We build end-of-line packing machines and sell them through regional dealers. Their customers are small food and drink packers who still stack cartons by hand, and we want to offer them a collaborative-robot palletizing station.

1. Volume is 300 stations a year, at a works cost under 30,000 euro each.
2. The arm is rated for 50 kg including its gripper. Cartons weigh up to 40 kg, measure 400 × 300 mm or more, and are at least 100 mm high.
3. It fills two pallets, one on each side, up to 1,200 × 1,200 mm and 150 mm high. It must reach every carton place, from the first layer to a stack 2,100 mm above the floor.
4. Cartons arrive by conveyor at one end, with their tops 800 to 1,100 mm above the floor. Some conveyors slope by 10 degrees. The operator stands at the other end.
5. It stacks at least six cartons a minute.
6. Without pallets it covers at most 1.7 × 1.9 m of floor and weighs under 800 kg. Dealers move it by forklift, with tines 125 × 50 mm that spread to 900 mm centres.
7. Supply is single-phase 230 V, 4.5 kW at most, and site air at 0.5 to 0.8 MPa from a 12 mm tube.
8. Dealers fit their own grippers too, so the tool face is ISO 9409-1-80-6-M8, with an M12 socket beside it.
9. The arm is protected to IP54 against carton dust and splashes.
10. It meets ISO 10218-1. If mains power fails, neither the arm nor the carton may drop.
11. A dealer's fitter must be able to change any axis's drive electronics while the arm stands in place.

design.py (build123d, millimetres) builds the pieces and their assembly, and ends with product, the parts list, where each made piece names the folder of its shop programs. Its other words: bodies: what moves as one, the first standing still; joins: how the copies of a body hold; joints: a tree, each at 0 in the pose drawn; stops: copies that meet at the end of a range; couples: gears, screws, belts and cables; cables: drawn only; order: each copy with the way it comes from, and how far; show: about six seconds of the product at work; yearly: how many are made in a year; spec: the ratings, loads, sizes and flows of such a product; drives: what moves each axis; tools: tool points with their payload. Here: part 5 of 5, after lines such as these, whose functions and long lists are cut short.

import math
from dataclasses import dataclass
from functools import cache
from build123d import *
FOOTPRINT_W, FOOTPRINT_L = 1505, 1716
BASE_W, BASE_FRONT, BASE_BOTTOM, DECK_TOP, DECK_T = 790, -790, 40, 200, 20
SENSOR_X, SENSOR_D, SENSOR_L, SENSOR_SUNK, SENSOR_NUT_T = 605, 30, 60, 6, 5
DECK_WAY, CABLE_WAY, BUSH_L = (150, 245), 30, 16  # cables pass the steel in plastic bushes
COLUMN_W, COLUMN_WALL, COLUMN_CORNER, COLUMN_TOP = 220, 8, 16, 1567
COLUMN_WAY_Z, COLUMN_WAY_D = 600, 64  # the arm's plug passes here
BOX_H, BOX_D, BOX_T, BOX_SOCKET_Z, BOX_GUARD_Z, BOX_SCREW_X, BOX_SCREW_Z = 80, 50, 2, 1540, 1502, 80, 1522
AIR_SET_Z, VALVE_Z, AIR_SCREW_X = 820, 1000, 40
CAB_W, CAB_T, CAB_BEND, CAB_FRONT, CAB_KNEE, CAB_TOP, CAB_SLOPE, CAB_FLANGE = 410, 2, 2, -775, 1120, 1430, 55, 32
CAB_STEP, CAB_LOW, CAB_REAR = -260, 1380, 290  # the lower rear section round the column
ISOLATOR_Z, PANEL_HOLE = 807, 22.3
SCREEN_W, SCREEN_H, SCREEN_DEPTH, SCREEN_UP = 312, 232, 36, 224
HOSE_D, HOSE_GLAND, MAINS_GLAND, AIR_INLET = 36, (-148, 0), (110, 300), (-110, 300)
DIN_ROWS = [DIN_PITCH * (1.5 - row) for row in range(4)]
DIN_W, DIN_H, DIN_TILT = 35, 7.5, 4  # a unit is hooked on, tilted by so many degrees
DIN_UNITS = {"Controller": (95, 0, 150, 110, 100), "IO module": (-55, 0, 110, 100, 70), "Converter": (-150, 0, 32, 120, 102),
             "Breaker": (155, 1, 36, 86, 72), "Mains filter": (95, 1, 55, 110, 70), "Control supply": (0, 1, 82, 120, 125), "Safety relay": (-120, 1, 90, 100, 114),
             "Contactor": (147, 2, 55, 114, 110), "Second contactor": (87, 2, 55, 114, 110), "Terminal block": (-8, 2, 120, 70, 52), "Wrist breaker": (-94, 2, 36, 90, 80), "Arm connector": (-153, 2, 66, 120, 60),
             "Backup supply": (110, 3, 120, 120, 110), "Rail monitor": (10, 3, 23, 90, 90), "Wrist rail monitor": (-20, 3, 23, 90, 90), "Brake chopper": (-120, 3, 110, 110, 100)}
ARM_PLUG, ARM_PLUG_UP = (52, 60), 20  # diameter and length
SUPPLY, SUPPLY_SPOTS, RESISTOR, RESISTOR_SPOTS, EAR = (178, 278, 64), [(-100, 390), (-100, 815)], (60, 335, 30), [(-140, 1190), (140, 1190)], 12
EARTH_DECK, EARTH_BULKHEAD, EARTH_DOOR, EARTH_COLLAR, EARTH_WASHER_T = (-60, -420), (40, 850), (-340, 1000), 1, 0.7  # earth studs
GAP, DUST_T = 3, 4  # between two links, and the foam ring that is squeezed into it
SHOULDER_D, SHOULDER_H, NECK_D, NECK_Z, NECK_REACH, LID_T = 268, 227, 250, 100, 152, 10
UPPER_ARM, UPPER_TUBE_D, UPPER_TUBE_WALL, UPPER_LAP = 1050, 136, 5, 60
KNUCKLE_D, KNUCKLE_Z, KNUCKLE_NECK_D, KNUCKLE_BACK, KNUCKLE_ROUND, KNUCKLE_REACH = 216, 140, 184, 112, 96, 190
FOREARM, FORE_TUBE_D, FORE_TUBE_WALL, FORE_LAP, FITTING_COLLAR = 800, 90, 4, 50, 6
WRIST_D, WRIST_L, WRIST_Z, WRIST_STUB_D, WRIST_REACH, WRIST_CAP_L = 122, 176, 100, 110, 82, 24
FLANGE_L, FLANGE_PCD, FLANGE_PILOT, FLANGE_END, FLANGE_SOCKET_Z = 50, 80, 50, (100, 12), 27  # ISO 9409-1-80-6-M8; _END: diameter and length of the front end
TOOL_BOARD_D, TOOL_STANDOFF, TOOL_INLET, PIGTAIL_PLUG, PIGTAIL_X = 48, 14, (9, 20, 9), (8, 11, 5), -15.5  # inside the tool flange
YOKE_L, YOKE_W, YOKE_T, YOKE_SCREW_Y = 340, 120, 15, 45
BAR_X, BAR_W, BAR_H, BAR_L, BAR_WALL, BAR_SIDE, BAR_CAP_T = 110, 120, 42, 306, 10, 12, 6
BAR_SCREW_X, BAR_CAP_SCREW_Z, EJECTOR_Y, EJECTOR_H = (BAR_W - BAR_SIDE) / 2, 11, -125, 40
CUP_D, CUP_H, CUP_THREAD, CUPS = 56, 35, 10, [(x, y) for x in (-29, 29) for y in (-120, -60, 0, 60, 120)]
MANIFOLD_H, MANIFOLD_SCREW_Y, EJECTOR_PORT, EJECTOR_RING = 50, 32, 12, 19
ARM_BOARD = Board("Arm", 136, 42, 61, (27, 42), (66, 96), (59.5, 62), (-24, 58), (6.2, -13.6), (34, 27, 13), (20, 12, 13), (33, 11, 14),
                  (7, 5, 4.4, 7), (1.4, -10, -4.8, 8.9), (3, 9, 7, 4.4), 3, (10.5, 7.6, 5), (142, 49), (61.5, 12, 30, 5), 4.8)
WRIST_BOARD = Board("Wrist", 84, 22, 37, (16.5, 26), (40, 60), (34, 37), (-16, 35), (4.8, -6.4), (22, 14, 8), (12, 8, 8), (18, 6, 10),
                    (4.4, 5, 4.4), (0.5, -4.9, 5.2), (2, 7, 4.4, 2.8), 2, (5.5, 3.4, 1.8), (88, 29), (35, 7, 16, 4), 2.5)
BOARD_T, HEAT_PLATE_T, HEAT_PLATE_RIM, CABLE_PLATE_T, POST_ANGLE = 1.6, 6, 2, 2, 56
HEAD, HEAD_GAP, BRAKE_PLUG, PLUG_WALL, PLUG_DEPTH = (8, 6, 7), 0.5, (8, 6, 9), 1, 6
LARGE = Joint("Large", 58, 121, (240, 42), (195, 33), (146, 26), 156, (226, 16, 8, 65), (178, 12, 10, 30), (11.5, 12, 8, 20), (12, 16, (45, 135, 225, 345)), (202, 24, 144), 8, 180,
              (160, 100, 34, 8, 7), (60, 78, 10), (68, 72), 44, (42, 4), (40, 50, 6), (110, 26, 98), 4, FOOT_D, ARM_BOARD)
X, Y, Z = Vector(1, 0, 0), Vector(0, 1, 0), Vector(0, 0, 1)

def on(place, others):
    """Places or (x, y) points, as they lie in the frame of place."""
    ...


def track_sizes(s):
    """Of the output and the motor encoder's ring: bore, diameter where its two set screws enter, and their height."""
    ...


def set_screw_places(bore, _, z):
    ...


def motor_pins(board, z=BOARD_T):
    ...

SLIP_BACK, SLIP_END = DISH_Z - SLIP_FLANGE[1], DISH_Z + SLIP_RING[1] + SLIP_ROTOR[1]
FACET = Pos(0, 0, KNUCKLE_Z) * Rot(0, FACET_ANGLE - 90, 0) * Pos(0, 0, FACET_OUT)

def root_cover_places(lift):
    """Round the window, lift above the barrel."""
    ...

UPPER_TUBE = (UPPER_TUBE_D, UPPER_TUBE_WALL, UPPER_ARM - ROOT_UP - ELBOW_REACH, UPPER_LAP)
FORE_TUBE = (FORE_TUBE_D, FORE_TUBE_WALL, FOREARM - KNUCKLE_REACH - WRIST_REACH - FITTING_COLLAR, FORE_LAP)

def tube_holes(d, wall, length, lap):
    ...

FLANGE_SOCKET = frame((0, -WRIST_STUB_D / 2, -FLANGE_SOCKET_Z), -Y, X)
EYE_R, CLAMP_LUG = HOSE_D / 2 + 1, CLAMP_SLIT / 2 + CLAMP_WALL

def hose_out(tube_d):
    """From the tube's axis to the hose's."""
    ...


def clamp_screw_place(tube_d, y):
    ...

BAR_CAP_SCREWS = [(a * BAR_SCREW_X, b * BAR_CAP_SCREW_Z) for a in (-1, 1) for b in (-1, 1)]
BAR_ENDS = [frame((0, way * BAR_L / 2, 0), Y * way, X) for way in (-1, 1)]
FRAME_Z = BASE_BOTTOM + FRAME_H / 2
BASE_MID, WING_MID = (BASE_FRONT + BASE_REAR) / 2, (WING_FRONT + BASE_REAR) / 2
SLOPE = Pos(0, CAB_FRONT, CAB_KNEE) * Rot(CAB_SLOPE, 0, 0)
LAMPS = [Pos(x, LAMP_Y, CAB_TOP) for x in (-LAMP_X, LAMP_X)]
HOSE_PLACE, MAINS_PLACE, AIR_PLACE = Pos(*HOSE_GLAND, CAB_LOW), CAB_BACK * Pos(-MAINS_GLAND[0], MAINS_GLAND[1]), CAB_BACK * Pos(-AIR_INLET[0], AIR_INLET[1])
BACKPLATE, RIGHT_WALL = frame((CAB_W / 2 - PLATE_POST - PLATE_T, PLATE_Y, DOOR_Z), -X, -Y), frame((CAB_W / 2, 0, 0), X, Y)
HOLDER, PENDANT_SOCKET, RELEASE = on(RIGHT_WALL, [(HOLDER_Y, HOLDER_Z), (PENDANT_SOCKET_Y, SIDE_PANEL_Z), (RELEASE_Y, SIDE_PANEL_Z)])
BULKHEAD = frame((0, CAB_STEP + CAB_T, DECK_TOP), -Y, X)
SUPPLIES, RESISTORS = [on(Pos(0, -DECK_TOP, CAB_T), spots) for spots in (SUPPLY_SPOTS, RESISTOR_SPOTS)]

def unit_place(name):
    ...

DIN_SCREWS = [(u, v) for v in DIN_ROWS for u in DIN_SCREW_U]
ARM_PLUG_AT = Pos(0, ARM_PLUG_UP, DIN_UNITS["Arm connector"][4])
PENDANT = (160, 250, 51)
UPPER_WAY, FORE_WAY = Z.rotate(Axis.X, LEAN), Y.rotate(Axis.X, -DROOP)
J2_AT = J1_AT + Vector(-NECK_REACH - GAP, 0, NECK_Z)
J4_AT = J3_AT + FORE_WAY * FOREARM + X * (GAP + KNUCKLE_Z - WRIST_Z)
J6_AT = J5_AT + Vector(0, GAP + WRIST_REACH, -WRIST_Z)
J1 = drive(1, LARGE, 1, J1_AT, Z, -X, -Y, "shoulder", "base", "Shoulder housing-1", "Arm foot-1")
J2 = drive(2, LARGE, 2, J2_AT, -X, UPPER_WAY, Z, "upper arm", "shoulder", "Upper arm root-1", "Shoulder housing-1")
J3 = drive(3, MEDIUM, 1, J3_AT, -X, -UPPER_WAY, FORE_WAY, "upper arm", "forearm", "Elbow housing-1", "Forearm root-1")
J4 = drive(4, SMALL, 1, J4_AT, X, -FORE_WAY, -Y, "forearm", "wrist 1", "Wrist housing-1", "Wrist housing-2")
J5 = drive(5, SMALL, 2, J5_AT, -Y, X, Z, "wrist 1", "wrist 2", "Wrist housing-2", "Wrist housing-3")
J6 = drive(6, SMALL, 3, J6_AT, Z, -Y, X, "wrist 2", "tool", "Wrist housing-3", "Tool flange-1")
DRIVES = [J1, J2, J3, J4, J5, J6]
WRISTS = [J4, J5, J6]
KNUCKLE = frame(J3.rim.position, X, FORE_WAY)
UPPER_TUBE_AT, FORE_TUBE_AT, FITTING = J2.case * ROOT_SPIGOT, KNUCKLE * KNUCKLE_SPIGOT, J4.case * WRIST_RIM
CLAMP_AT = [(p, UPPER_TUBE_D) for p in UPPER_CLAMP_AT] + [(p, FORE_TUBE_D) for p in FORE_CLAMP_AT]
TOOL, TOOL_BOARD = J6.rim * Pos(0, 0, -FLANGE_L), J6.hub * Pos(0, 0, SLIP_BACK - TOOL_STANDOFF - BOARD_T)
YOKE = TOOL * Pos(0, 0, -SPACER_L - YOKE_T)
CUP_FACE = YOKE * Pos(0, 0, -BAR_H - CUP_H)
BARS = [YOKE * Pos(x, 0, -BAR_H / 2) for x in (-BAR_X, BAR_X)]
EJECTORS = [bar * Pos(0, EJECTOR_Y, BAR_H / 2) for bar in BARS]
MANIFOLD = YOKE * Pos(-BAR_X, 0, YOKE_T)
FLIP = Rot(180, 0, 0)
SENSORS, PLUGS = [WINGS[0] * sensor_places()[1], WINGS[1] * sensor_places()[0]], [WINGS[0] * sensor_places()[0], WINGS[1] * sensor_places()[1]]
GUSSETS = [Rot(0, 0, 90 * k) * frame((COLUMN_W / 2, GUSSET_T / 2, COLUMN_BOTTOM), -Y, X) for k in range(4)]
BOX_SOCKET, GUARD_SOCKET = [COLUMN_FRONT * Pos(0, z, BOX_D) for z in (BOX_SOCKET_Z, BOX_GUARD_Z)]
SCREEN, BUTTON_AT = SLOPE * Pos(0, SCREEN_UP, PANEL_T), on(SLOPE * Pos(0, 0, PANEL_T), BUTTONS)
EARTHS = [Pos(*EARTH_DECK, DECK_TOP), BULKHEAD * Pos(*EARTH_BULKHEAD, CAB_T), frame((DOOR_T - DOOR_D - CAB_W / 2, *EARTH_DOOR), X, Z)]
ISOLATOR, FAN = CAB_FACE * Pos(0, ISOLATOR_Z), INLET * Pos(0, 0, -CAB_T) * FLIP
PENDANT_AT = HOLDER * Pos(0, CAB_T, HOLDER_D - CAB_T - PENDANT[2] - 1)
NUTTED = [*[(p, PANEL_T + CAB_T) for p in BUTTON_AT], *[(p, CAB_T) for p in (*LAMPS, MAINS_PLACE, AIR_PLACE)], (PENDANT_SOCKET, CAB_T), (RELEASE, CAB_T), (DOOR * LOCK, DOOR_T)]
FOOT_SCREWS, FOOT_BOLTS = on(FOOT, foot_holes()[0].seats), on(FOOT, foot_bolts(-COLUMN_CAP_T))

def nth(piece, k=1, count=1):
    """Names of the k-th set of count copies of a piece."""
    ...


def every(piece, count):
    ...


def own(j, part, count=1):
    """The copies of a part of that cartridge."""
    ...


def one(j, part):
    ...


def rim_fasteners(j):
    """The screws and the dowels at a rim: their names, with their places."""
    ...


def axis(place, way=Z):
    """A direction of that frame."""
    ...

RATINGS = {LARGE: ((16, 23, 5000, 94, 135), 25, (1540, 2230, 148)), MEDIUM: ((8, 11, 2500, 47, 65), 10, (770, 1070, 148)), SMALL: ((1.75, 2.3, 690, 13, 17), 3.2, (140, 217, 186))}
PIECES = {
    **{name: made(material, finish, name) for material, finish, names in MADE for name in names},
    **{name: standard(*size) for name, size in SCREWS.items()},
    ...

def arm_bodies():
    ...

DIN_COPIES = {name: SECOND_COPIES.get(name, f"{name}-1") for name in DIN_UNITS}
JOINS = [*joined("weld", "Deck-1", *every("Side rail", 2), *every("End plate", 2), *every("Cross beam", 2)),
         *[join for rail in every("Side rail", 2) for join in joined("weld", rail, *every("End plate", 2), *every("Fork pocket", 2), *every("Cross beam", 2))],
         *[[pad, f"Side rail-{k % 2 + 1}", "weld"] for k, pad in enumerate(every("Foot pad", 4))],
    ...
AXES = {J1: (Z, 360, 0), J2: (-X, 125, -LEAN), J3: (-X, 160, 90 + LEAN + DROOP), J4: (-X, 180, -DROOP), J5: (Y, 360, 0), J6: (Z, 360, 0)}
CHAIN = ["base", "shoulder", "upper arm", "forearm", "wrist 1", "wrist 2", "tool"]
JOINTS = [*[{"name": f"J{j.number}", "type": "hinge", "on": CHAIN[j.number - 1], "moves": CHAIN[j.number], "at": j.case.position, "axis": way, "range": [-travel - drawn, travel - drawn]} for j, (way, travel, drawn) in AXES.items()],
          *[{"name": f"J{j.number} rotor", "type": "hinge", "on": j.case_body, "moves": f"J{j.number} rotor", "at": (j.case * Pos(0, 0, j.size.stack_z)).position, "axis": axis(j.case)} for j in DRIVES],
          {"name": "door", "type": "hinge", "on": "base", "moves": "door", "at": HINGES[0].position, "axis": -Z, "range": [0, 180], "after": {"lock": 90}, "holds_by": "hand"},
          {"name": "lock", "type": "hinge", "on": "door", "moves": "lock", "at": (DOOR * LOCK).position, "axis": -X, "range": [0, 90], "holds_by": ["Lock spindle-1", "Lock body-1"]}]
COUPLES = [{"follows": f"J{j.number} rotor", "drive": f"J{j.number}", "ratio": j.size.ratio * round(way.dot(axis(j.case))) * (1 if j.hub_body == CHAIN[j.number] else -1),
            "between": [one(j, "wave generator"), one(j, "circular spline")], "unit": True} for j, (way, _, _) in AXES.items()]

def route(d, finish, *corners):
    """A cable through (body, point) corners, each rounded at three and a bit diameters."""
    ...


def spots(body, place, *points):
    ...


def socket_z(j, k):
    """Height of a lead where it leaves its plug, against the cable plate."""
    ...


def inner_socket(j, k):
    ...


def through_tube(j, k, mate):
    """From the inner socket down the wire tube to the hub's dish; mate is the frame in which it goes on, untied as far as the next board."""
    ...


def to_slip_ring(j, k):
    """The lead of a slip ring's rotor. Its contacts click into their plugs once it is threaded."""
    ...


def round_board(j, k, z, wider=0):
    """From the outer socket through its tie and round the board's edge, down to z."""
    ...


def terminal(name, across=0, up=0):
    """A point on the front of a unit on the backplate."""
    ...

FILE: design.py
def harness(k):
    """The minus lead (k = 0), the bus cable (1) or the wrists' plus lead (2), from the cabinet through every joint; the main axes' plus lead (3) ends at J3.
    It is torsion cable for 360 degrees a metre. From J1's board it hangs free down the column, 1250 long and with a bow of slack, so a full turn is 290 a metre;
    J2 twists 400 of it by 125 degrees, J3 1100 by 160, and the wrists have slip rings."""
    d, a, finish = ARM_BOARD.cables[k], ARM_BOARD.lanes[k], (MINUS, BUS, PLUS, PLUS)[k]
    plug = (unit_place("Arm connector") * ARM_PLUG_AT * Pos(0, a, ARM_PLUG[1])).position
    bow = [(x, -a, z) for x, z in ((0, COLUMN_TOP - 150), (70, COLUMN_TOP - 400), (-70, COLUMN_WAY_Z + 330), (0, COLUMN_WAY_Z + 130), (0, COLUMN_WAY_Z + a))]
    tail = spots("base", Location(), *bow, (0, CAB_STEP - 20, COLUMN_WAY_Z + a), (0, plug.Y, plug.Z), tuple(plug))
    climb = (J3.case.inverse() * J2.case * Pos(0, 0, 158)).position.Z
    arm = [route(d, finish, *inner_socket(J1, k), *spots("shoulder", J1.case, (0, a, socket_z(J1, k)), (0, a, LARGE.track_z - 30)), *tail),
           route(d, finish, *through_tube(J2, k, J1.case), *spots("shoulder", J1.case, (NECK_REACH - 12, a, NECK_Z), (112, a, NECK_Z + 18), (112, a, socket_z(J1, k)), (ARM_BOARD.mouths[1], a, socket_z(J1, k)))),
           route(d, finish, *round_board(J2, k, 144, 15), *spots("upper arm", J2.case, (170, a, 144), (UPPER_ARM / 2, 0, 140 + a)), *spots("upper arm", J3.case, (140, a, climb - 14)), *round_board(J3, k, climb - 14)[::-1])]
    if k == 3:
        return arm
    d, b = WRIST_BOARD.cables[k], WRIST_BOARD.lanes[k]
    return [*arm, route(d, finish, *through_tube(J3, k, KNUCKLE), *spots("forearm", KNUCKLE, (0, a, KNUCKLE_Z), (FOREARM / 2, 0, KNUCKLE_Z + 2 * b)), *round_board(J4, k, WRIST_Z)[::-1]),
            *[route(d, finish, *to_slip_ring(j, k)) for j in WRISTS],
            *[route(d, finish, *spots(j.case_body, j.case, (WRIST_REACH + GAP + SLIP_BACK, b, WRIST_Z)), *round_board(j, k, WRIST_Z)[::-1]) for j in (J5, J6)],
            route(d, finish, *spots("tool", J6.hub, (0, b, SLIP_BACK)), *spots("tool", TOOL_BOARD, (0, b, BOARD_T + TOOL_INLET[2])))]


def pigtail():
    """The tool socket's leads. Their loop lets them be plugged before the flange goes on."""
    loop = [(PIGTAIL_X, 19, -PIGTAIL_PLUG[2] / 2), (20, 19, -8), (20, -14, -7), (0, -25, -3.5)]
    return route(3, SIGNAL, *spots("tool", TOOL_BOARD, (PIGTAIL_X, PIGTAIL_PLUG[0] / 2, -PIGTAIL_PLUG[2] / 2), *loop), *spots("tool", J6.rim * FLANGE_SOCKET, (0, 0, -10)))


def leads(j):
    """The three phases and the brake, up to their plugs in the heat plate."""
    s, brake, z, mouth = j.size, j.size.board.lead_r[1], j.size.brake_z + 5, j.size.plate_z + HEAT_PLATE_T
    phases = zip(motor_pins(s.board, s.shield_z - 2), motor_pins(s.board, mouth - s.board.motor[2]))
    return [*[route(s.motor[4], "orange rubber", *spots(j.case_body, j.case, start.position, end.position)) for start, end in phases],
            route(1.8, "blue rubber", *spots(j.case_body, j.case, (0, -s.brake[0] / 2, z), (0, -brake, z), (0, -brake, mouth - BRAKE_PLUG[2])))]


def wire(d, finish, start, end, lane, *between):
    """In the cabinet: out to the plane x = lane, along it, and in again."""
    corners = [start, Vector(lane, start.Y, start.Z), *map(Vector, between), Vector(lane, end.Y, end.Z), end]
    return route(d, finish, *[("base", p) for p in corners])


def feed(d, finish, end, lane, *points):
    """From a unit elsewhere, through the points, to a terminal on the backplate."""
    return route(d, finish, *[("base", Vector(p)) for p in points], ("base", Vector(lane, end.Y, end.Z)), ("base", end))


def back_of(place, depth, clear=40):
    """Where a cable leaves a unit on a panel."""
    return [(place * Pos(0, 0, -depth)).position, (place * Pos(0, 0, -depth - clear)).position]


def on_bulkhead(unit, size, across, up):
    """Where a cable leaves the front of a drive supply or a resistor."""
    return back_of(BULKHEAD * unit * Pos(across, up) * FLIP, size[2], 75)


def past_column(x, z, lane, height):
    """From the rear compartment round the column and through the bulkhead's grommet."""
    return [(x, 150, z), (x, -150, COLUMN_WAY_Z + height), (lane, -200, COLUMN_WAY_Z + height), (lane, -330, COLUMN_WAY_Z + height)]


def sensor_cable(k):
    start, x, z = back_of(SENSORS[k], SENSOR_SUNK + SENSOR_L)[0], DECK_WAY[0] + 6 * (2 * k - 1), DECK_TOP - DECK_T - 15
    return feed(5, "grey rubber", terminal("IO module", 20 * k - 40, -25), 20 + 6 * k, start, (start.X, WING_MID, start.Z), (math.copysign(BASE_W / 2 + 30, start.X), WING_MID, FRAME_Z), (math.copysign(280, start.X), WING_MID, FRAME_Z),
                (x, 540, z), (x, DECK_WAY[1], z), (x, DECK_WAY[1], 480), *past_column(x, 540, 20 + 6 * k, 8 * k - 4))


def hose():
    """The conduit round the gripper's air tube and switch cable. It belongs to the gripper's kit, and the axes keep their full travel without it.
    While it is fitted, the controller holds J1 within 150 to the right and 120 to the left, J2 within 30 backward, J5 within 45 and J6 within 135, which covers conveyor and pallets.
    It also bars every pose that bends the hose tighter than its maker allows.
    The loop at the shoulder is 1280 long, and needs 1070 at the most; its gland stands beside the column, where the swing to either pallet asks least.
    The loop at the wrist is 1010 long and arches forward over J6, so that it can wind round the housing when a carton is turned."""
    start, end = HOSE_PLACE.position, (MANIFOLD * Pos(0, 0, MANIFOLD_H)).position
    eyes = [(p * Pos(hose_out(d), 0, 0)).position for p, d in CLAMP_AT]
    return {"d": HOSE_D, "finish": "black plastic", "through": [
        ["base", start, Z], ["base", start + Z * 90, Z], ["base", (-228, -228, 1606), -Y], ["shoulder", (-348, -396, 1612), (-1, -0.2, 0)],
        ["shoulder", (-462, -367, 1644), (-1, 1, 0.8)], ["upper arm", (-389, -175, 1839), (1, 0.3, 0.9)], ["upper arm", eyes[0] - UPPER_WAY * 20, UPPER_WAY], ["upper arm", eyes[1], UPPER_WAY],
        ["upper arm", (-312, -232, 2826), (-0.05, 0.05, 1)], ["upper arm", (-146, -118, 3078), (1, 0.7, 0.1)], ["forearm", (-16, 24, 2950), (-0.1, 0.7, -1)], ["forearm", eyes[2], FORE_WAY], ["forearm", eyes[3] + FORE_WAY * 10, FORE_WAY],
        ["forearm", J4_AT + (95, 100, 205), (-0.7, 0.7, 1)], ["wrist 1", J4_AT + (-140, 280, 200), (-0.9, 0, -0.5)], ["wrist 2", J4_AT + (-220, 240, 15), (0.1, -0.2, -1)], ["tool", end, -Z]]}


def gripper_lines(k):
    """Air and the cable of the vacuum switch and the valves, from the manifold to an ejector."""
    x, y = (2 * k - 1) * BAR_X, EJECTOR_Y + 17
    air = [(-BAR_X + 16 * k - 8, -21, YOKE_T + 14 * k + 14), (-BAR_X + 16 * k - 8, -66, YOKE_T + 14 * k + 14), *([(x - 8, -66, 28)] if k else []), (x - 8, y, 29 - k)]
    out, top = -BAR_X + 16 * k - 8, YOKE_T + MANIFOLD_H - 8
    signal = [(out, -21, top), *([(out, -80, top), (x - 8, -80, top)] if k else []), (x - 8, EJECTOR_Y, top), (x - 8, EJECTOR_Y, EJECTOR_H)]
    return [route(8, "white plastic", *spots("tool", YOKE, *air)), route(3, "grey rubber", *spots("tool", YOKE, *signal))]


def earth_wires():
    """From the earth terminal to the deck and to the bulkhead, and from there in a loop to the door. Each ends in a ring under its stud's nut."""
    deck, bulkhead, door = [p * Pos(0, 0, EARTH_COLLAR + 2) for p in EARTHS]
    return [feed(4, EARTH, terminal("Terminal block", 44, 4), -66, *[(deck * Pos(*p)).position for p in ((0, -5), (0, -30, 5), (-6, -30, 500))]),
            feed(4, EARTH, terminal("Terminal block", 44, 20), 30, *[(bulkhead * Pos(*p)).position for p in ((0, -5), (0, -40, 10), (-10, -60, 120))]),
            route(4, EARTH, *spots("base", bulkhead, (-5, 0), (-50, 0, 10), (-120, 0, 110), (-160, -290, 110), (-210, -290, 110)), *spots("door", door, (-60, 0, 30), (-5, 0)))]


def pendant_cables():
    """Outside, the pendant's own cable, whose coil is drawn as one loop; inside, the contacts of its stop button and enabling switch, and its data."""
    start, side = (PENDANT_SOCKET * Pos(0, 0, 8)).position, (PENDANT_AT * Pos(-PENDANT[0] / 2, 40, PENDANT[2] / 2)).position
    x, y = start.X + 32, side.Y - 30
    return [route(6, MAINS, *spots("base", Location(), start, (x, start.Y, start.Z), (x, start.Y, DECK_TOP + 200), (x, y, DECK_TOP + 200), (side.X, y, side.Z), side)),
            feed(4, SIGNAL, terminal("Safety relay", -15, 20), 30, *back_of(PENDANT_SOCKET * Pos(0, 4), 14, 159)),
            feed(5, SIGNAL, terminal("Controller", 50, -25), -60, *back_of(PENDANT_SOCKET * Pos(0, -4), 14, 251))]


def socket_cable(d, socket, depth, x, end, lane):
    """From a socket of the junction box down the column."""
    (start, clear), z = back_of(socket, depth, 8), COLUMN_WAY_Z + 20
    return feed(d, SIGNAL, end, lane, start, clear, (x, -120, BOX_SCREW_Z), (x, -80, BOX_SCREW_Z), (x, -80, z), (x, -180, z), (lane, -330, z))


# Supply rails
#   230 V, 21 A at most: gland, isolator, breaker C25, filter, two drive supplies and the control supply. The earth core ends on the terminal block; wires lead on to deck, cabinet and door.
#   48 V drive rail, 92 A: drive supplies, two DC contactors in series, terminal block with its fuse, arm connector. The supplies start softly, after the contactors have closed.
#     Main axes: 16 mm2 leads and 120 A plugs from board to board as far as J3; they bear all that the supplies' current limit lets through.
#     Wrists and tool, 43 A rated and 55 A peak: a plus lead of their own behind the 50 A electronic breaker, 6 mm2 with 60 A plugs. It crosses the first three boards on its own plane.
#     J4's slip ring carries what J5, J6 and the tool draw, 38 A at the peak. The tool board fuses the tool socket at 4 A.
#     The chopper lies on the arm's side of contactors and fuse. Its two resistors take 14.6 kW at 54 V; all six axes, braking at once from full speed with peak torque,
#     return 13.1 kW, 243 A that die away in 0.5 s. The farthest board then sees 57 V.
#   24 V, 20 A, of which 11 are drawn at the most: control supply and backup supply; through fuses of 4 A they run controller, screen, pendant, fan, safety relay and IO module.
#     The converter has a fuse of 10 A to itself: it draws 4.2 A with all brakes open, and 6.2 A at its full rating on a low battery.
#   48 V auxiliary rail, 2.5 A: converter; then three cores of the bus cable, beside CAN high, CAN low and ground. The bus is terminated in the controller and on the tool board.
#     Logic: always on, so the encoders count their turns through a stop; they store the count when it fails, and the brakes then hold the joints.
#     Gate supply (safe torque off) and brake supply: each through two delayed contacts of the safety relay. Without them no bridge can switch and no brake can open.
#     The brake supply also passes a contact of each rail monitor, one on the main axes' rail and one on the wrists'. If mains, fuse or wrist breaker fails, all brakes set
#     by their springs at once, whatever the battery and the firmware do; the monitors' second contacts trip the safety relay, so that nothing starts again by itself.
# Each motor (135, 65 or 17 A peak) and brake is driven by its joint's board, through its own leads; each board reads its two encoder heads and talks to the controller on the bus cable.
# The IO module reads the push buttons, both pallet sensors, the pressure switch, the vacuum switches and the signal socket, and drives the lamps, the air valve and the ejectors' blow-off valves.
# The stop button, the pendant's stop, its enabling switch, the mode selector and the guard socket go to the safety relay, on two channels each. On a stop it tells the controller at once to brake;
# after 0.5 s, whatever the controller does, it cuts gate supply and brake supply and drops both contactors. The air valve stays as it is, so the carton stays on the cups.
# Only the reset button, wired to the relay and taken when it is let go, arms it again.
# With the key at automatic, the guard must be shut. At teach it may be open, and the drives are live only while the enabling switch is held in its middle position;
# the relay reads both encoders of every joint off the bus, compares them, and stops the arm if the tool passes 250 mm/s (ISO 10218-1).
# While the release button is held, it bridges all contacts in the brake supply, and the board of the joint that is chosen on the screen opens its brake in short pulses.
# That needs neither drive rail nor mains: a trapped person can be freed on the backup supply.
MAINS, PLUS, MINUS, BUS, SIGNAL, EARTH = "black rubber", "red rubber", "black rubber", "purple rubber", "grey rubber", "green rubber"
ISOLATOR_BACK = (ISOLATOR * Pos(0, 0, -CAB_T - 60)).position
CABLES = [*[cable for k in range(4) for cable in harness(k)], pigtail(), *[cable for j in DRIVES for cable in leads(j)], hose(), *gripper_lines(0), *gripper_lines(1), sensor_cable(0), sensor_cable(1), *earth_wires(),
          # Mains
          route(13, MAINS, *spots("base", MAINS_PLACE, (0, 0, 90), (0, 0, -50)), *spots("base", Location(), *past_column(150, 540, -14, -26), (-14, -600, COLUMN_WAY_Z), (0, -640, ISOLATOR_Z - 18), tuple(ISOLATOR_BACK - Z * 18))),
          feed(9, MAINS, terminal("Breaker", 0, 25), 80, ISOLATOR_BACK + Z * 18, (0, terminal("Breaker").Y, ISOLATOR_Z + 18)),
          feed(4, EARTH, terminal("Terminal block", 38, -12), -30, ISOLATOR_BACK - Z * 18 - X * 9, (-30, -600, ISOLATOR_Z)),
          wire(9, MAINS, terminal("Breaker", 0, -20), terminal("Mains filter", 5, 30), 60), wire(6, MAINS, terminal("Mains filter", -18, 12), terminal("Control supply", 25, -35), 30),
          *[feed(7, MAINS, terminal("Mains filter", 12 - 24 * k, -30), 4 + 8 * k, *on_bulkhead(unit, SUPPLY, -60, 100)) for k, unit in enumerate(SUPPLIES)],
          # Drive rail
          *[feed(11, PLUS, terminal("Contactor", 12 - 24 * k, 35 * (2 * k - 1)), -46, *on_bulkhead(unit, SUPPLY, 10, 100 - 200 * k)) for k, unit in enumerate(SUPPLIES)],
          wire(13, PLUS, terminal("Contactor", 15, 15), terminal("Second contactor", -15, 35), 24), wire(13, PLUS, terminal("Second contactor", 10, -30), terminal("Terminal block", 8, -14), 20),
          wire(13, PLUS, terminal("Terminal block", -30, 10), terminal("Arm connector", 15, -30), 50), wire(13, PLUS, terminal("Terminal block", -48, -14), terminal("Brake chopper", 30, 25), 34),
          wire(4.4, PLUS, terminal("Terminal block", -52, 16), terminal("Wrist breaker", 0, 25), 76), wire(4.4, PLUS, terminal("Wrist breaker", -8, -25), terminal("Arm connector", 0, -40), 76),
          *[feed(11, PLUS, terminal("Brake chopper", -25 * k, 25 - 50 * k), -60 + 14 * k, *on_bulkhead(unit, RESISTOR, 0, -100), (-60 + 14 * k, -365, 1090)) for k, unit in enumerate(RESISTORS)],
          wire(4, SIGNAL, terminal("Terminal block", 24, -18), terminal("Rail monitor", 0, 26), 70), wire(4, SIGNAL, terminal("Wrist breaker", 8, -25), terminal("Wrist rail monitor", 0, 26), 64),
          # 24 V
          wire(5, SIGNAL, terminal("Control supply", 5, -35), terminal("Backup supply", -20, 35), 8), wire(5, SIGNAL, terminal("Backup supply", -45, 35), terminal("Terminal block", 52, -14), 46),
          *[wire(4, SIGNAL, terminal("Terminal block", 22 - 8 * k, 18), end, 36 - 5 * k)
            for k, end in enumerate([terminal("Safety relay", 35, -30), terminal("Controller", -20, 25), terminal("IO module", 0, 25), terminal("Converter", 0, 35)])],
          # Auxiliary rail and bus
          wire(4, SIGNAL, terminal("Converter", 0, -35), terminal("Safety relay", -30, 30), 40), wire(5, SIGNAL, terminal("Safety relay", -35, -30), terminal("Arm connector", -25, -18), 14),
          wire(4, SIGNAL, terminal("Safety relay", 20, -30), terminal("Rail monitor", 0, 8), 2), wire(4, SIGNAL, terminal("Rail monitor", 0, -24), terminal("Wrist rail monitor", 0, -24), 70),
          wire(4, SIGNAL, terminal("Wrist rail monitor", 0, 8), terminal("Arm connector", -14, -42), 56),
          feed(4, SIGNAL, terminal("Converter", 0, 10), 40, *back_of(RELEASE * Pos(0, 4), 36, 129)), feed(4, SIGNAL, terminal("Arm connector", -26, -34), 8, *back_of(RELEASE * Pos(0, -4), 36, 161), (8, -325, 900)),
          wire(5, BUS, terminal("Controller", -50), terminal("Safety relay", 35, 30), 34), wire(5, BUS, terminal("Safety relay", -22, -30), terminal("Arm connector", -8, -20), 22),
          wire(5, BUS, terminal("Controller", -60, -25), terminal("IO module", 40, -25), 56),
          # Safety circuit
          wire(4, SIGNAL, terminal("Safety relay", 6, -20), terminal("Second contactor"), 36), wire(4, SIGNAL, terminal("Safety relay", 6, -8), terminal("Contactor", -12), 30),
          wire(4, SIGNAL, terminal("Safety relay", 25, 30), terminal("Controller", -35, 35), 40), *pendant_cables(), socket_cable(4, GUARD_SOCKET, 10, 5, terminal("Safety relay", -30, 5), 14),
          *[feed(5, SIGNAL, terminal("Safety relay", 10 * i, 18), -40 + 7 * i, *back_of(BUTTON_AT[k], depth), (-40 + 7 * i, -560, 1040)) for i, (k, depth) in enumerate(((0, 47), (4, 36), (5, 36)))],
          # Inputs and outputs
          *[feed(4, SIGNAL, terminal("IO module", 20 - 12 * k, -10), -18, *on_bulkhead(unit, SUPPLY, 50, 60)) for k, unit in enumerate(SUPPLIES)],
          *[feed(4, SIGNAL, terminal("IO module", 45 - 12 * k, 10), -12, *back_of(p, 36), (-12, -560, 1080 + 6 * k)) for k, p in enumerate(BUTTON_AT[1:4])],
          *[feed(4, SIGNAL, terminal("IO module", -20 - 12 * k, 10), -24, *back_of(p, 20), (-24, -480 + 8 * k, 1100)) for k, p in enumerate(LAMPS)],
          feed(7, SIGNAL, terminal("Controller", 20, 25), -34, *back_of(SCREEN, SCREEN_DEPTH)),
          feed(3, SIGNAL, terminal("Terminal block", 10, 2), -50, *back_of(FAN * FLIP * Pos(-58, 0), 60)), socket_cable(5, BOX_SOCKET, 14, -5, terminal("IO module", -45, -5), -14),

          feed(4, SIGNAL, terminal("IO module", -30, -8), -24, (-15, 136, VALVE_Z + 55), (-160, 136, VALVE_Z + 55), *past_column(-160, 700, -24, 0)[1:]),
          feed(4, SIGNAL, terminal("IO module", -15, -8), -30, (-30, 150, AIR_SET_Z + 18), (-140, 150, AIR_SET_Z + 18), *past_column(-140, 700, -30, -10)[1:]),
          feed(4, SIGNAL, terminal("IO module", 0, -8), -4, *[(HOSE_GLAND[0], HOSE_GLAND[1] - 11, z) for z in (CAB_LOW, 900)], *past_column(HOSE_GLAND[0], 700, -4, 30)[1:]),
          # Air
          route(12, "blue rubber", *spots("base", AIR_PLACE, (0, 0, 24), (0, 0, -60)), *spots("base", Location(), (AIR_INLET[0], 160, AIR_SET_Z - 12), (-30, 160, AIR_SET_Z - 12))),
          route(12, "blue rubber", *spots("base", Location(), (30, 150, AIR_SET_Z), (90, 150, AIR_SET_Z), (90, 140, VALVE_Z), (30, 140, VALVE_Z))),
          route(12, "blue rubber", *spots("base", Location(), (-30, 140, VALVE_Z), (HOSE_GLAND[0], 140, VALVE_Z), (*HOSE_GLAND, 1200), (*HOSE_GLAND, CAB_LOW)))]


# ---- Order of assembly
def put(names, way=None, travel=0):
    return {"put": [names] if isinstance(names, str) else names, **({"from": way, "travel": travel} if way else {})}


def lead(names, *path):
    """In by several straight moves, listed from its place outward."""
    return {"put": [names] if isinstance(names, str) else names, "path": list(path)}


def from_below(names, way):
    """Into the cabinet through its open bottom."""
    return lead(names, way, -Z * CAB_TOP)


def each(names, places, travel=60):
    """Screws, nuts and the like, each along the z of its place; those of one direction share a step."""
    steps = []
    for name, place in zip(names, places, strict=True):
        if steps and (steps[-1]["from"] - axis(place)).length < 1e-6:
            steps[-1]["put"].append(name)
        else:
            steps.append(put([name], axis(place), travel))
    return steps


def group(name, *steps):
    return {"group": name, "steps": list(steps)}


def slip_ring_order(j):
    """At J6 the tool board's standoffs hold it."""
    front = -axis(j.case)
    return [put(nth("Slip ring", j.copy), front, 90), put(every("Tool standoff", 3) if j is J6 else nth("Slip ring screw", j.copy, 3), front, 40)] * (j in WRISTS)


def cartridge_order(j):
    """Backwards it opens the cartridge as far as brake, reducer and seals, and breaks no bond."""
    s, name, back, front = j.size, f"J{j.number}", axis(j.case), -axis(j.case)
    inner, outer, (hub_ring, case_ring), far = own(j, "bearing inner", 2), own(j, "bearing outer", 2), own(j, "O-ring", 2), s.board_z + 30
    set_screws, (output_ring, motor_ring) = own(j, "Ring set screw", 4), track_sizes(s)
    return [group(f"{name} shaft", put(one(j, "rotor shaft")), put(one(j, "rotor"), back, far), put([inner[0], outer[0]], front, far), put([one(j, "tube bearing inner"), one(j, "tube bearing outer")], back, 20)),
            group(f"{name} output", put(one(j, "output hub")), put(one(j, "wire tube"), back, 30), put(one(j, "hub seal"), back, far), put(hub_ring, back, far)),
            group(f"{name} shield", put(one(j, "end shield")), put(own(j, "lead bush", 3), front, 20), put(own(j, "plate dowel", 2), back, 20)),
            group(f"{name} plate", put(one(j, "heat plate")), put([one(j, "motor plug"), one(j, "Brake plug")], front, 20)),
            group(f"{name} board", put(one(j, "drive board")), put(own(j, "Encoder head", 2), front, 20), put(one(j, "motor socket"), front, 20), put(one(j, "Brake socket"), front, 20),
                  put(own(j, "power socket", 2), back, 20), put(own(j, "bus socket", 2), back, 20)),
            group(name, put(one(j, "motor case")), put(one(j, "motor seal"), front, 20), put(case_ring, front, 20), put(one(j, "stator"), back, 80), put(one(j, "wave washer"), back, 90),
                  put(f"@{name} shaft", back, far), put(f"@{name} shield", back, 70), put(own(j, "shield screw", 4), back, 60), put([inner[1], outer[1]], back, 60), put(own(j, "Shaft key", 2), axis(j.case, X), 120),
                  put([one(j, "reducer ring"), one(j, "circular spline"), one(j, "wave generator")], front, 100), put(own(j, "case screw", 2), back, 140),
                  put([one(j, "brake body"), one(j, "brake disc")], back, 60), put(own(j, "brake screw", 3), back, 50), put(one(j, "shaft clip"), back, 30), put(f"@{name} output", front, far),
                  put(own(j, "hub screw", s.hub_screws[1]), front, 60), put(one(j, "motor encoder ring"), back, 30), *each(set_screws[2:], on(j.case, set_screw_places(*motor_ring)), 120),
                  put(one(j, "output encoder ring"), back, 20), *each(set_screws[:2], on(j.hub, set_screw_places(*output_ring)), 120),
                  put(own(j, "board post", 4), back, 70), put(own(j, "post shim", 4), back, 30), put(f"@{name} plate", back, 30), put(own(j, "post screw", 4), back, 70), put(one(j, "heat pad"), back, 20),
                  put(own(j, "Board washer", 4), back, 20), put(f"@{name} board", back, 30), put(own(j, "standoff", 4), back, 30), *slip_ring_order(j))]


def tied(j):
    """Once the harness is plugged, the cable plate goes on."""
    return [put(one(j, "cable plate"), axis(j.case), 60), put(own(j, "Board screw", 4), axis(j.case), 60), {"put": own(j, "cable tie", 2), "in_place": "tied"}]


def housed(j):
    """The cartridge goes into its casting from the front."""
    return [put(f"@J{j.number}", -axis(j.case), j.size.board_z + 50), put(own(j, "ring screw", j.size.ring_screws[1]), -axis(j.case), 140), put(one(j, "running ring"), -axis(j.case), 60)]


def cap_group(cap, ring, j):
    return group(cap, put(cap), put(ring, -axis(j.case), 20))


def capped(cap, screws, j):
    return [put(f"@{cap}", axis(j.case), 30), put(screws, axis(j.case), 50)]


def clamped(clamps, k, way):
    places = [CLAMP_AT[i] for i in (2 * k - 2, 2 * k - 1)]
    return [put(clamps, way, 800), *each(nth("Clamp nut", k, 2), [p * clamp_screw_place(d, -CLAMP_LUG) for p, d in places]), *each(nth("Clamp screw", k, 2), [p * clamp_screw_place(d, CLAMP_LUG) for p, d in places])]


def pinned(j):
    """The radial screws go in, and then the dowels."""
    return [step for names, places in rim_fasteners(j) for step in each(names, places)]


def coupled(j, link):
    """The next link meets the hub."""
    way = axis(j.case) if j.case_body == CHAIN[j.number] else -axis(j.case)
    return [put(one(j, "dust ring"), way, 60), put(link, way, 80), *pinned(j)]


def clipped(row):
    """The units of a rail are hooked on from the front and swung in. Each comes off the same way, through the door."""
    lip = BACKPLATE * Pos(0, DIN_ROWS[row] + DIN_W / 2, DIN_H - 1)
    return {**lead([DIN_COPIES[name] for name, unit in DIN_UNITS.items() if unit[1] == row], Z * 3, -X * 140), "turn": {"at": lip.position, "axis": Y, "angle": DIN_TILT}}


def through_hand_hole(name, place):
    return lead(name, -Z * 95, Vector(-place.position.X, -place.position.Y), Y * 200)


def earthed(k):
    return [put(f"Earth {part}-{k}", axis(EARTHS[k - 1]), 30) for part in ("stud", "washer", "nut")]


PANEL_NUTS = every("Panel nut", len(NUTTED))
ORDER = [
    *[group(f"wing {k}", put(f"Wing shell-{k}"), put([f"Wing root plate-{k}", f"Wing end plate-{k}"], -Z, 170), put(f"Pallet stop-{k}", -Z, 130), put([f"Sensor nut-{k}", f"Sensor nut-{k + 2}"], -Z, 110),
            lead(f"Pallet sensor-{k}", Y * 30, -Z * 110), lead(f"Sensor lock nut-{k}", Y * 60, -Z * 110), put(f"Blanking plug-{k}", Y, 30)) for k in (1, 2)],
    group("column", put("Column sole-1"), put("Column tube-1", Z, 30), put("Column cap-1", Z, 30), *[put(f"Gusset-{k + 1}", axis(p, X), 100) for k, p in enumerate(GUSSETS)],
          put(every("Foot dowel", 2), Z, 30), put(["Air set-1", "Air valve-1"], Y, 100), put(every("Air unit screw", 4), Y, 100), put(["Cable bush-4", "Harness bush-1"], -Y, 30)),
    group("box", put("Junction box-1"), put(["Signal socket-1", "Guard socket-1"], -Y, 30), put(every("Socket screw", 4), -Y, 30), put([*every("Socket nut", 4), "Guard socket nut-1"], Y, 60)),
    group("backplate", put("Backplate-1"), put(every("DIN rail", len(DIN_ROWS)), -X, 30), put(every("Unit screw", len(DIN_SCREWS)), -X, 80), *[clipped(row) for row in range(len(DIN_ROWS))]),
    group("door", put("Door-1"), *earthed(3)),
    group("cabinet", put("Right wall-1"), put(every("Plate post", 4), X, 30), put(nth("Clinch nut", 4, 2), -X, 30), put("Bulkhead-1", -X, 30), *earthed(2), put("Front skin-1", -X, 30), put("Rear skin-1", -X, 30), put("Left wall-1", -X, 30),
          put("@door", -X, 40), put(every("Hinge pin", 2) + every("Hinge sleeve", 2), -X, 40), put(every("Clinch nut", 6), -Y, 30), put(nth("Clinch nut", 2, 8), Y, 30), put(every("Fan stud", 4), -Y, 30),
          put("Console panel-1", axis(SLOPE), 30), put("Touch screen-1", axis(SLOPE), 60), from_below(every("Screen clamp", 2), axis(SLOPE) * -50), from_below(every("Screen screw", 4) + every("Jack nut", 4), axis(SLOPE) * -30),
          from_below(every("Jack screw", 4), axis(SLOPE) * -50),
          put("Stop legend-1", axis(SLOPE), 30), put(["Stop button-1", *every("Push button", 3), "Reset button-1", "Mode selector-1"], axis(SLOPE), 70), from_below(PANEL_NUTS[:6], axis(SLOPE) * -60),
          put(every("Lamp base", 2) + every("Lamp dome", 2), Z, 40), put(PANEL_NUTS[6:8], -Z, CAB_TOP), put(["Mains gland-1", "Air inlet-1"], Y, 30), from_below(PANEL_NUTS[8:10], -Y * 30),
          put("Hose gland-1", Z, 30), put("Hose gland nut-1", -Z, CAB_TOP), put("Isolator handle-1", -Y, 30), from_below("Isolator switch-1", Y * 30),
          put(["Lock body-1", "Lock spindle-1"], -X, 40), from_below(PANEL_NUTS[12], X * 50), from_below("Lock cam-1", X * 30), from_below("Lock screw-1", X * 30),
          put(["Pendant socket-1", "Release button-1"], X, 50), from_below(PANEL_NUTS[10:12], -X * 50),
          from_below("Grommet-1", -Y * 30), from_below(every("Brake resistor", 2), -Y * 30), from_below("Drive supply-2", -Y * 30), from_below("Drive supply-1", -Y * 30), from_below(nth("Sheet screw", 2, 8), -Y * 80),
          put("@backplate", -Z, 950), from_below(every("Plate screw", 4), -X * 142), from_below("Filter fan-1", Y * 15), from_below(every("Fan nut", 4), Y * 70),
          put("Pendant holder-1", X, 30), put(nth("Sheet screw", 4, 2), X, 80), lead("Teach pendant-1", Z * 45, X * 80),
          put("Service cover-1", Y, 30), put(every("Sheet screw", 6), Y, 30)),
    *[step for j in DRIVES for step in cartridge_order(j)],
    cap_group("Shoulder lid-1", "Lid O-ring-1", J1), cap_group("Elbow cap-1", "Elbow O-ring-1", J3), *[cap_group(f"Wrist cap-{j.copy}", f"Wrist O-ring-{j.copy}", j) for j in WRISTS],
    group("shoulder", put(J1.housing), *housed(J1), put("Hub dowel-1", -Z, 30), put(one(J1, "dust ring"), -Z, 60), put("Arm foot-1", -Z, 40), put(every("Foot washer", 12), -Z, 40), put(every("Foot screw", 12), -Z, 100)),
    group("tool board", put("Tool board-1"), put("Tool board inlet-1", Z, 20), put("Tool board outlet-1", -Z, 20)),
    group("root cover", put("Root cover-1"), put("Root liner-1", X, 60)),
    group("upper arm", put(J2.housing), put("Upper arm tube-1", UPPER_WAY, 80), *clamped(every("Upper hose clamp", 2), 1, UPPER_WAY), put(J3.housing, UPPER_WAY, 80),
          *each(nth("Tube screw", 1, 8), on(UPPER_TUBE_AT, tube_holes(*UPPER_TUBE).places)), *housed(J2), *housed(J3)),
    *[group(f"wrist {j.copy}", put(j.housing), *housed(j)) for j in WRISTS],
    group("forearm", put("Forearm root-1"), put("Forearm tube-1", FORE_WAY, 70), *clamped(every("Forearm hose clamp", 2), 2, FORE_WAY), put("Forearm fitting-1", FORE_WAY, 70),
          *each(nth("Tube screw", 2, 8), on(FORE_TUBE_AT, tube_holes(*FORE_TUBE).places)), put("@wrist 1", FORE_WAY, 40), *pinned("fitting")),
    *[group(f"bar {k}", put(f"Suction bar-{k}"), *each(nth("Bar gasket", k, 2), BAR_ENDS), *each(nth("Bar cap", k, 2), BAR_ENDS), *each(nth("Bar cap screw", k, 8), [end for end in BAR_ENDS for _ in BAR_CAP_SCREWS]),
            put(nth("Suction cup", k, len(CUPS)), -Z, 30), put(f"Ejector O-ring-{k}", Z, 30), put(f"Ejector-{k}", Z, 30), put(nth("Ejector screw", k, 2), Z, 60)) for k in (1, 2)],
    group("gripper", put("Gripper yoke-1"), put(["@bar 1", "@bar 2"], -Z, 80), put(every("Bar screw", 8), Z, 50), put("Air manifold-1", Z, 30), put(nth("Ejector screw", 3, 2), Z, 70)),
    group("flange", put("Tool flange-1"), put("Tool socket-1", -Y, 30)),
    # The arm is built, tested and calibrated on the bench. Its harness is threaded link by link; once that is plugged and tied, the caps and covers go on.
    group("arm", put("@shoulder"), *coupled(J2, "@upper arm"), *coupled(J3, "@forearm"), *coupled(J4, "@wrist 2"), *coupled(J5, "@wrist 3"),
          put("@tool board", -Z, 30), put(every("Tool board screw", 3), -Z, 30), *coupled(J6, "@flange"),
          *[step for j in DRIVES for step in tied(j)],
          *capped("Shoulder lid-1", nth("Cap screw", 1, 6), J1), *capped("Elbow cap-1", nth("Cap screw", 2, 6), J3), *[step for j in WRISTS for step in capped(f"Wrist cap-{j.copy}", nth("Wrist cap screw", j.copy, 4), j)],
          put("@root cover", -X, 60), *each(every("Root cover screw", 8), on(J2.case, root_cover_places(0)), 30),
          *[put(names, axis(KNUCKLE * FACET), 30) for names in ("Elbow gasket-1", "Elbow cover-1", every("Elbow cover screw", 4))]),
    *[group(f"rail {k}", put(f"Side rail-{k}"), put([f"Foot pad-{k}", f"Foot pad-{k + 2}"], X * way, 90)) for k, way in ((1, 1), (2, -1))],
    put("Deck-1"), put(every("Cross beam", 2), -Z, 30), put("@rail 1", -X, 80), put("@rail 2", X, 80), put(every("Fork pocket", 2), X, BASE_W + 10), put("End plate-1", -Y, 30), put("End plate-2", Y, 30),
    put("@wing 1", -X, 30), put("@wing 2", X, 30), lead(nth("Wing screw", 1, 4), X * 200, -Z * 130), lead(nth("Wing screw", 2, 4), -X * 200, -Z * 130),
    put(every("Foot lock nut", 4), -Z, 30), put(every("Levelling foot", 4), -Z, 70), lead("Cable bush-1", X * 200, -Z * 130), lead("Cable bush-2", -X * 200, -Z * 130), put("Cable bush-3", Z, 30), *earthed(1),
    put(nth("Anchor bracket", 1, 2), -Y, 30), put(nth("Anchor bracket", 2, 2), Y, 30), put(nth("Bracket washer", 1, 8), -Y, 30), put(nth("Bracket washer", 2, 8), Y, 30),
    put(nth("Bracket screw", 1, 8), -Y, 80), put(nth("Bracket screw", 2, 8), Y, 80),
    put("@column", Z, 30), put(every("Column bolt", 8), Z, 80), put("@cabinet", Z, COLUMN_TOP), put(every("Cabinet screw", 8), Z, 30),
    put(every("Box spacer", 2), -Y, 30), put("@box", -Y, 60), put(every("Box screw", 2), -Y, 80),
    # The whole arm is hoisted in two round slings, at shoulder and elbow. A cord draws its harness down the column and into the cabinet, where it is plugged through the door.
    put("@arm", Z, 60), *[through_hand_hole(name, place) for name, place in zip(every("Foot bolt", 8), FOOT_BOLTS)], put("Column cover-1", Y, 30), put(every("Column cover screw", 4), Y, 30),
    put("Tool dowel-1", -Z, 30), put("Gripper spacer-1", -Z, 30), put(nth("Spacer screw", 1, 6), -Z, 150), put("@gripper", -Z, 80), put(nth("Spacer screw", 2, 6), -Z, 110),
]


def pose(x, y, z, tilt=0, seconds=0.8):
    """Brings the middle of the cups to that point, with the gripper level and square to the base."""
    aside, ahead, below = CUP_FACE.position.X, J6_AT.Y - J4_AT.Y, J4_AT.Z - CUP_FACE.position.Z
    out = math.sqrt(x**2 + y**2 - aside**2)
    turn = round(math.degrees(math.atan2(aside, out) - math.atan2(x, y)))
    radius, rise = out - ahead, z + below - J2_AT.Z
    span = math.hypot(radius, rise)
    shoulder = round(math.degrees(math.atan2(radius, rise) - math.acos((UPPER_ARM**2 + span**2 - FOREARM**2) / (2 * UPPER_ARM * span))) - AXES[J2][2])
    elbow = round(math.degrees(math.acos((span**2 - UPPER_ARM**2 - FOREARM**2) / (2 * UPPER_ARM * FOREARM))) - AXES[J3][2])
    return {"move": {"J1": turn, "J2": shoulder, "J3": elbow, "J4": -shoulder - elbow, "J5": tilt, "J6": (45 - turn) % 90 - 45}, "seconds": seconds}


CONVEYOR, INNER_CORNER, FAR_CORNER = (0, 1300), (635, -450), (-1535, -450)
PICK = [pose(*CONVEYOR, 1050, seconds=0.4), pose(*CONVEYOR, 1400, seconds=0.3)]
SHOW = [pose(*CONVEYOR, 1400, 20, 0.6), *PICK, pose(*INNER_CORNER, 1100, seconds=1.1), pose(*INNER_CORNER, 300, seconds=0.5), pose(*INNER_CORNER, 1100, seconds=0.5),
        pose(*CONVEYOR, 1400, seconds=1.1), *PICK, pose(*FAR_CORNER, 1100, seconds=0.9), pose(*FAR_CORNER, 300, seconds=0.5), pose(*FAR_CORNER, 2100, seconds=0.9)]

product = {
    "name": "Cobot palletizer",
    "yearly": 300,
    "pieces": PIECES,
    "bodies": arm_bodies(),
    "joins": JOINS,
    "joints": JOINTS,
    "stops": [{"joint": "door", "at": 0, "between": ["Door-1", "Left wall-1"]}, {"joint": "door", "at": 180, "between": ["Lock body-1", "Left wall-1"]},
              *[{"joint": "lock", "at": at, "between": ["Lock spindle-1", "Lock body-1"]} for at in (0, 90)]],
    "couples": COUPLES,
    "drives": [{"joint": f"J{j.number}", "by": [one(j, "stator"), one(j, "rotor")], **dict(zip(("rated", "peak", "speed"), RATINGS[j.size][2])), "brake": True} for j in DRIVES],
    # The rated 50 kg include the gripper, which is drawn and weighs 10 kg. The load is rated for a level gripper within the working radius: there J2 holds 1450 N m and J4 105.
    "tools": [{"on": "Gripper yoke-1", "at": CUP_FACE.position, "payload_kg": 40}],
    "cables": CABLES,
    "order": ORDER,
    "show": SHOW,
    "spec": {"size": [FOOTPRINT_W, None, None], "grams": 660000, "volts": 230, "watts": 4500, "mates": [["Tool flange-1", f"PCD {FLANGE_PCD}"]],
             "flows": [{"of": "air", "bar": -0.6, "in": (bar * Pos(*CUPS[0], -BAR_H / 2 - 10)).position, "out": (ejector * Pos(0, 0, 10)).position, "bore": 4} for bar, ejector in zip(BARS, EJECTORS)]},
}
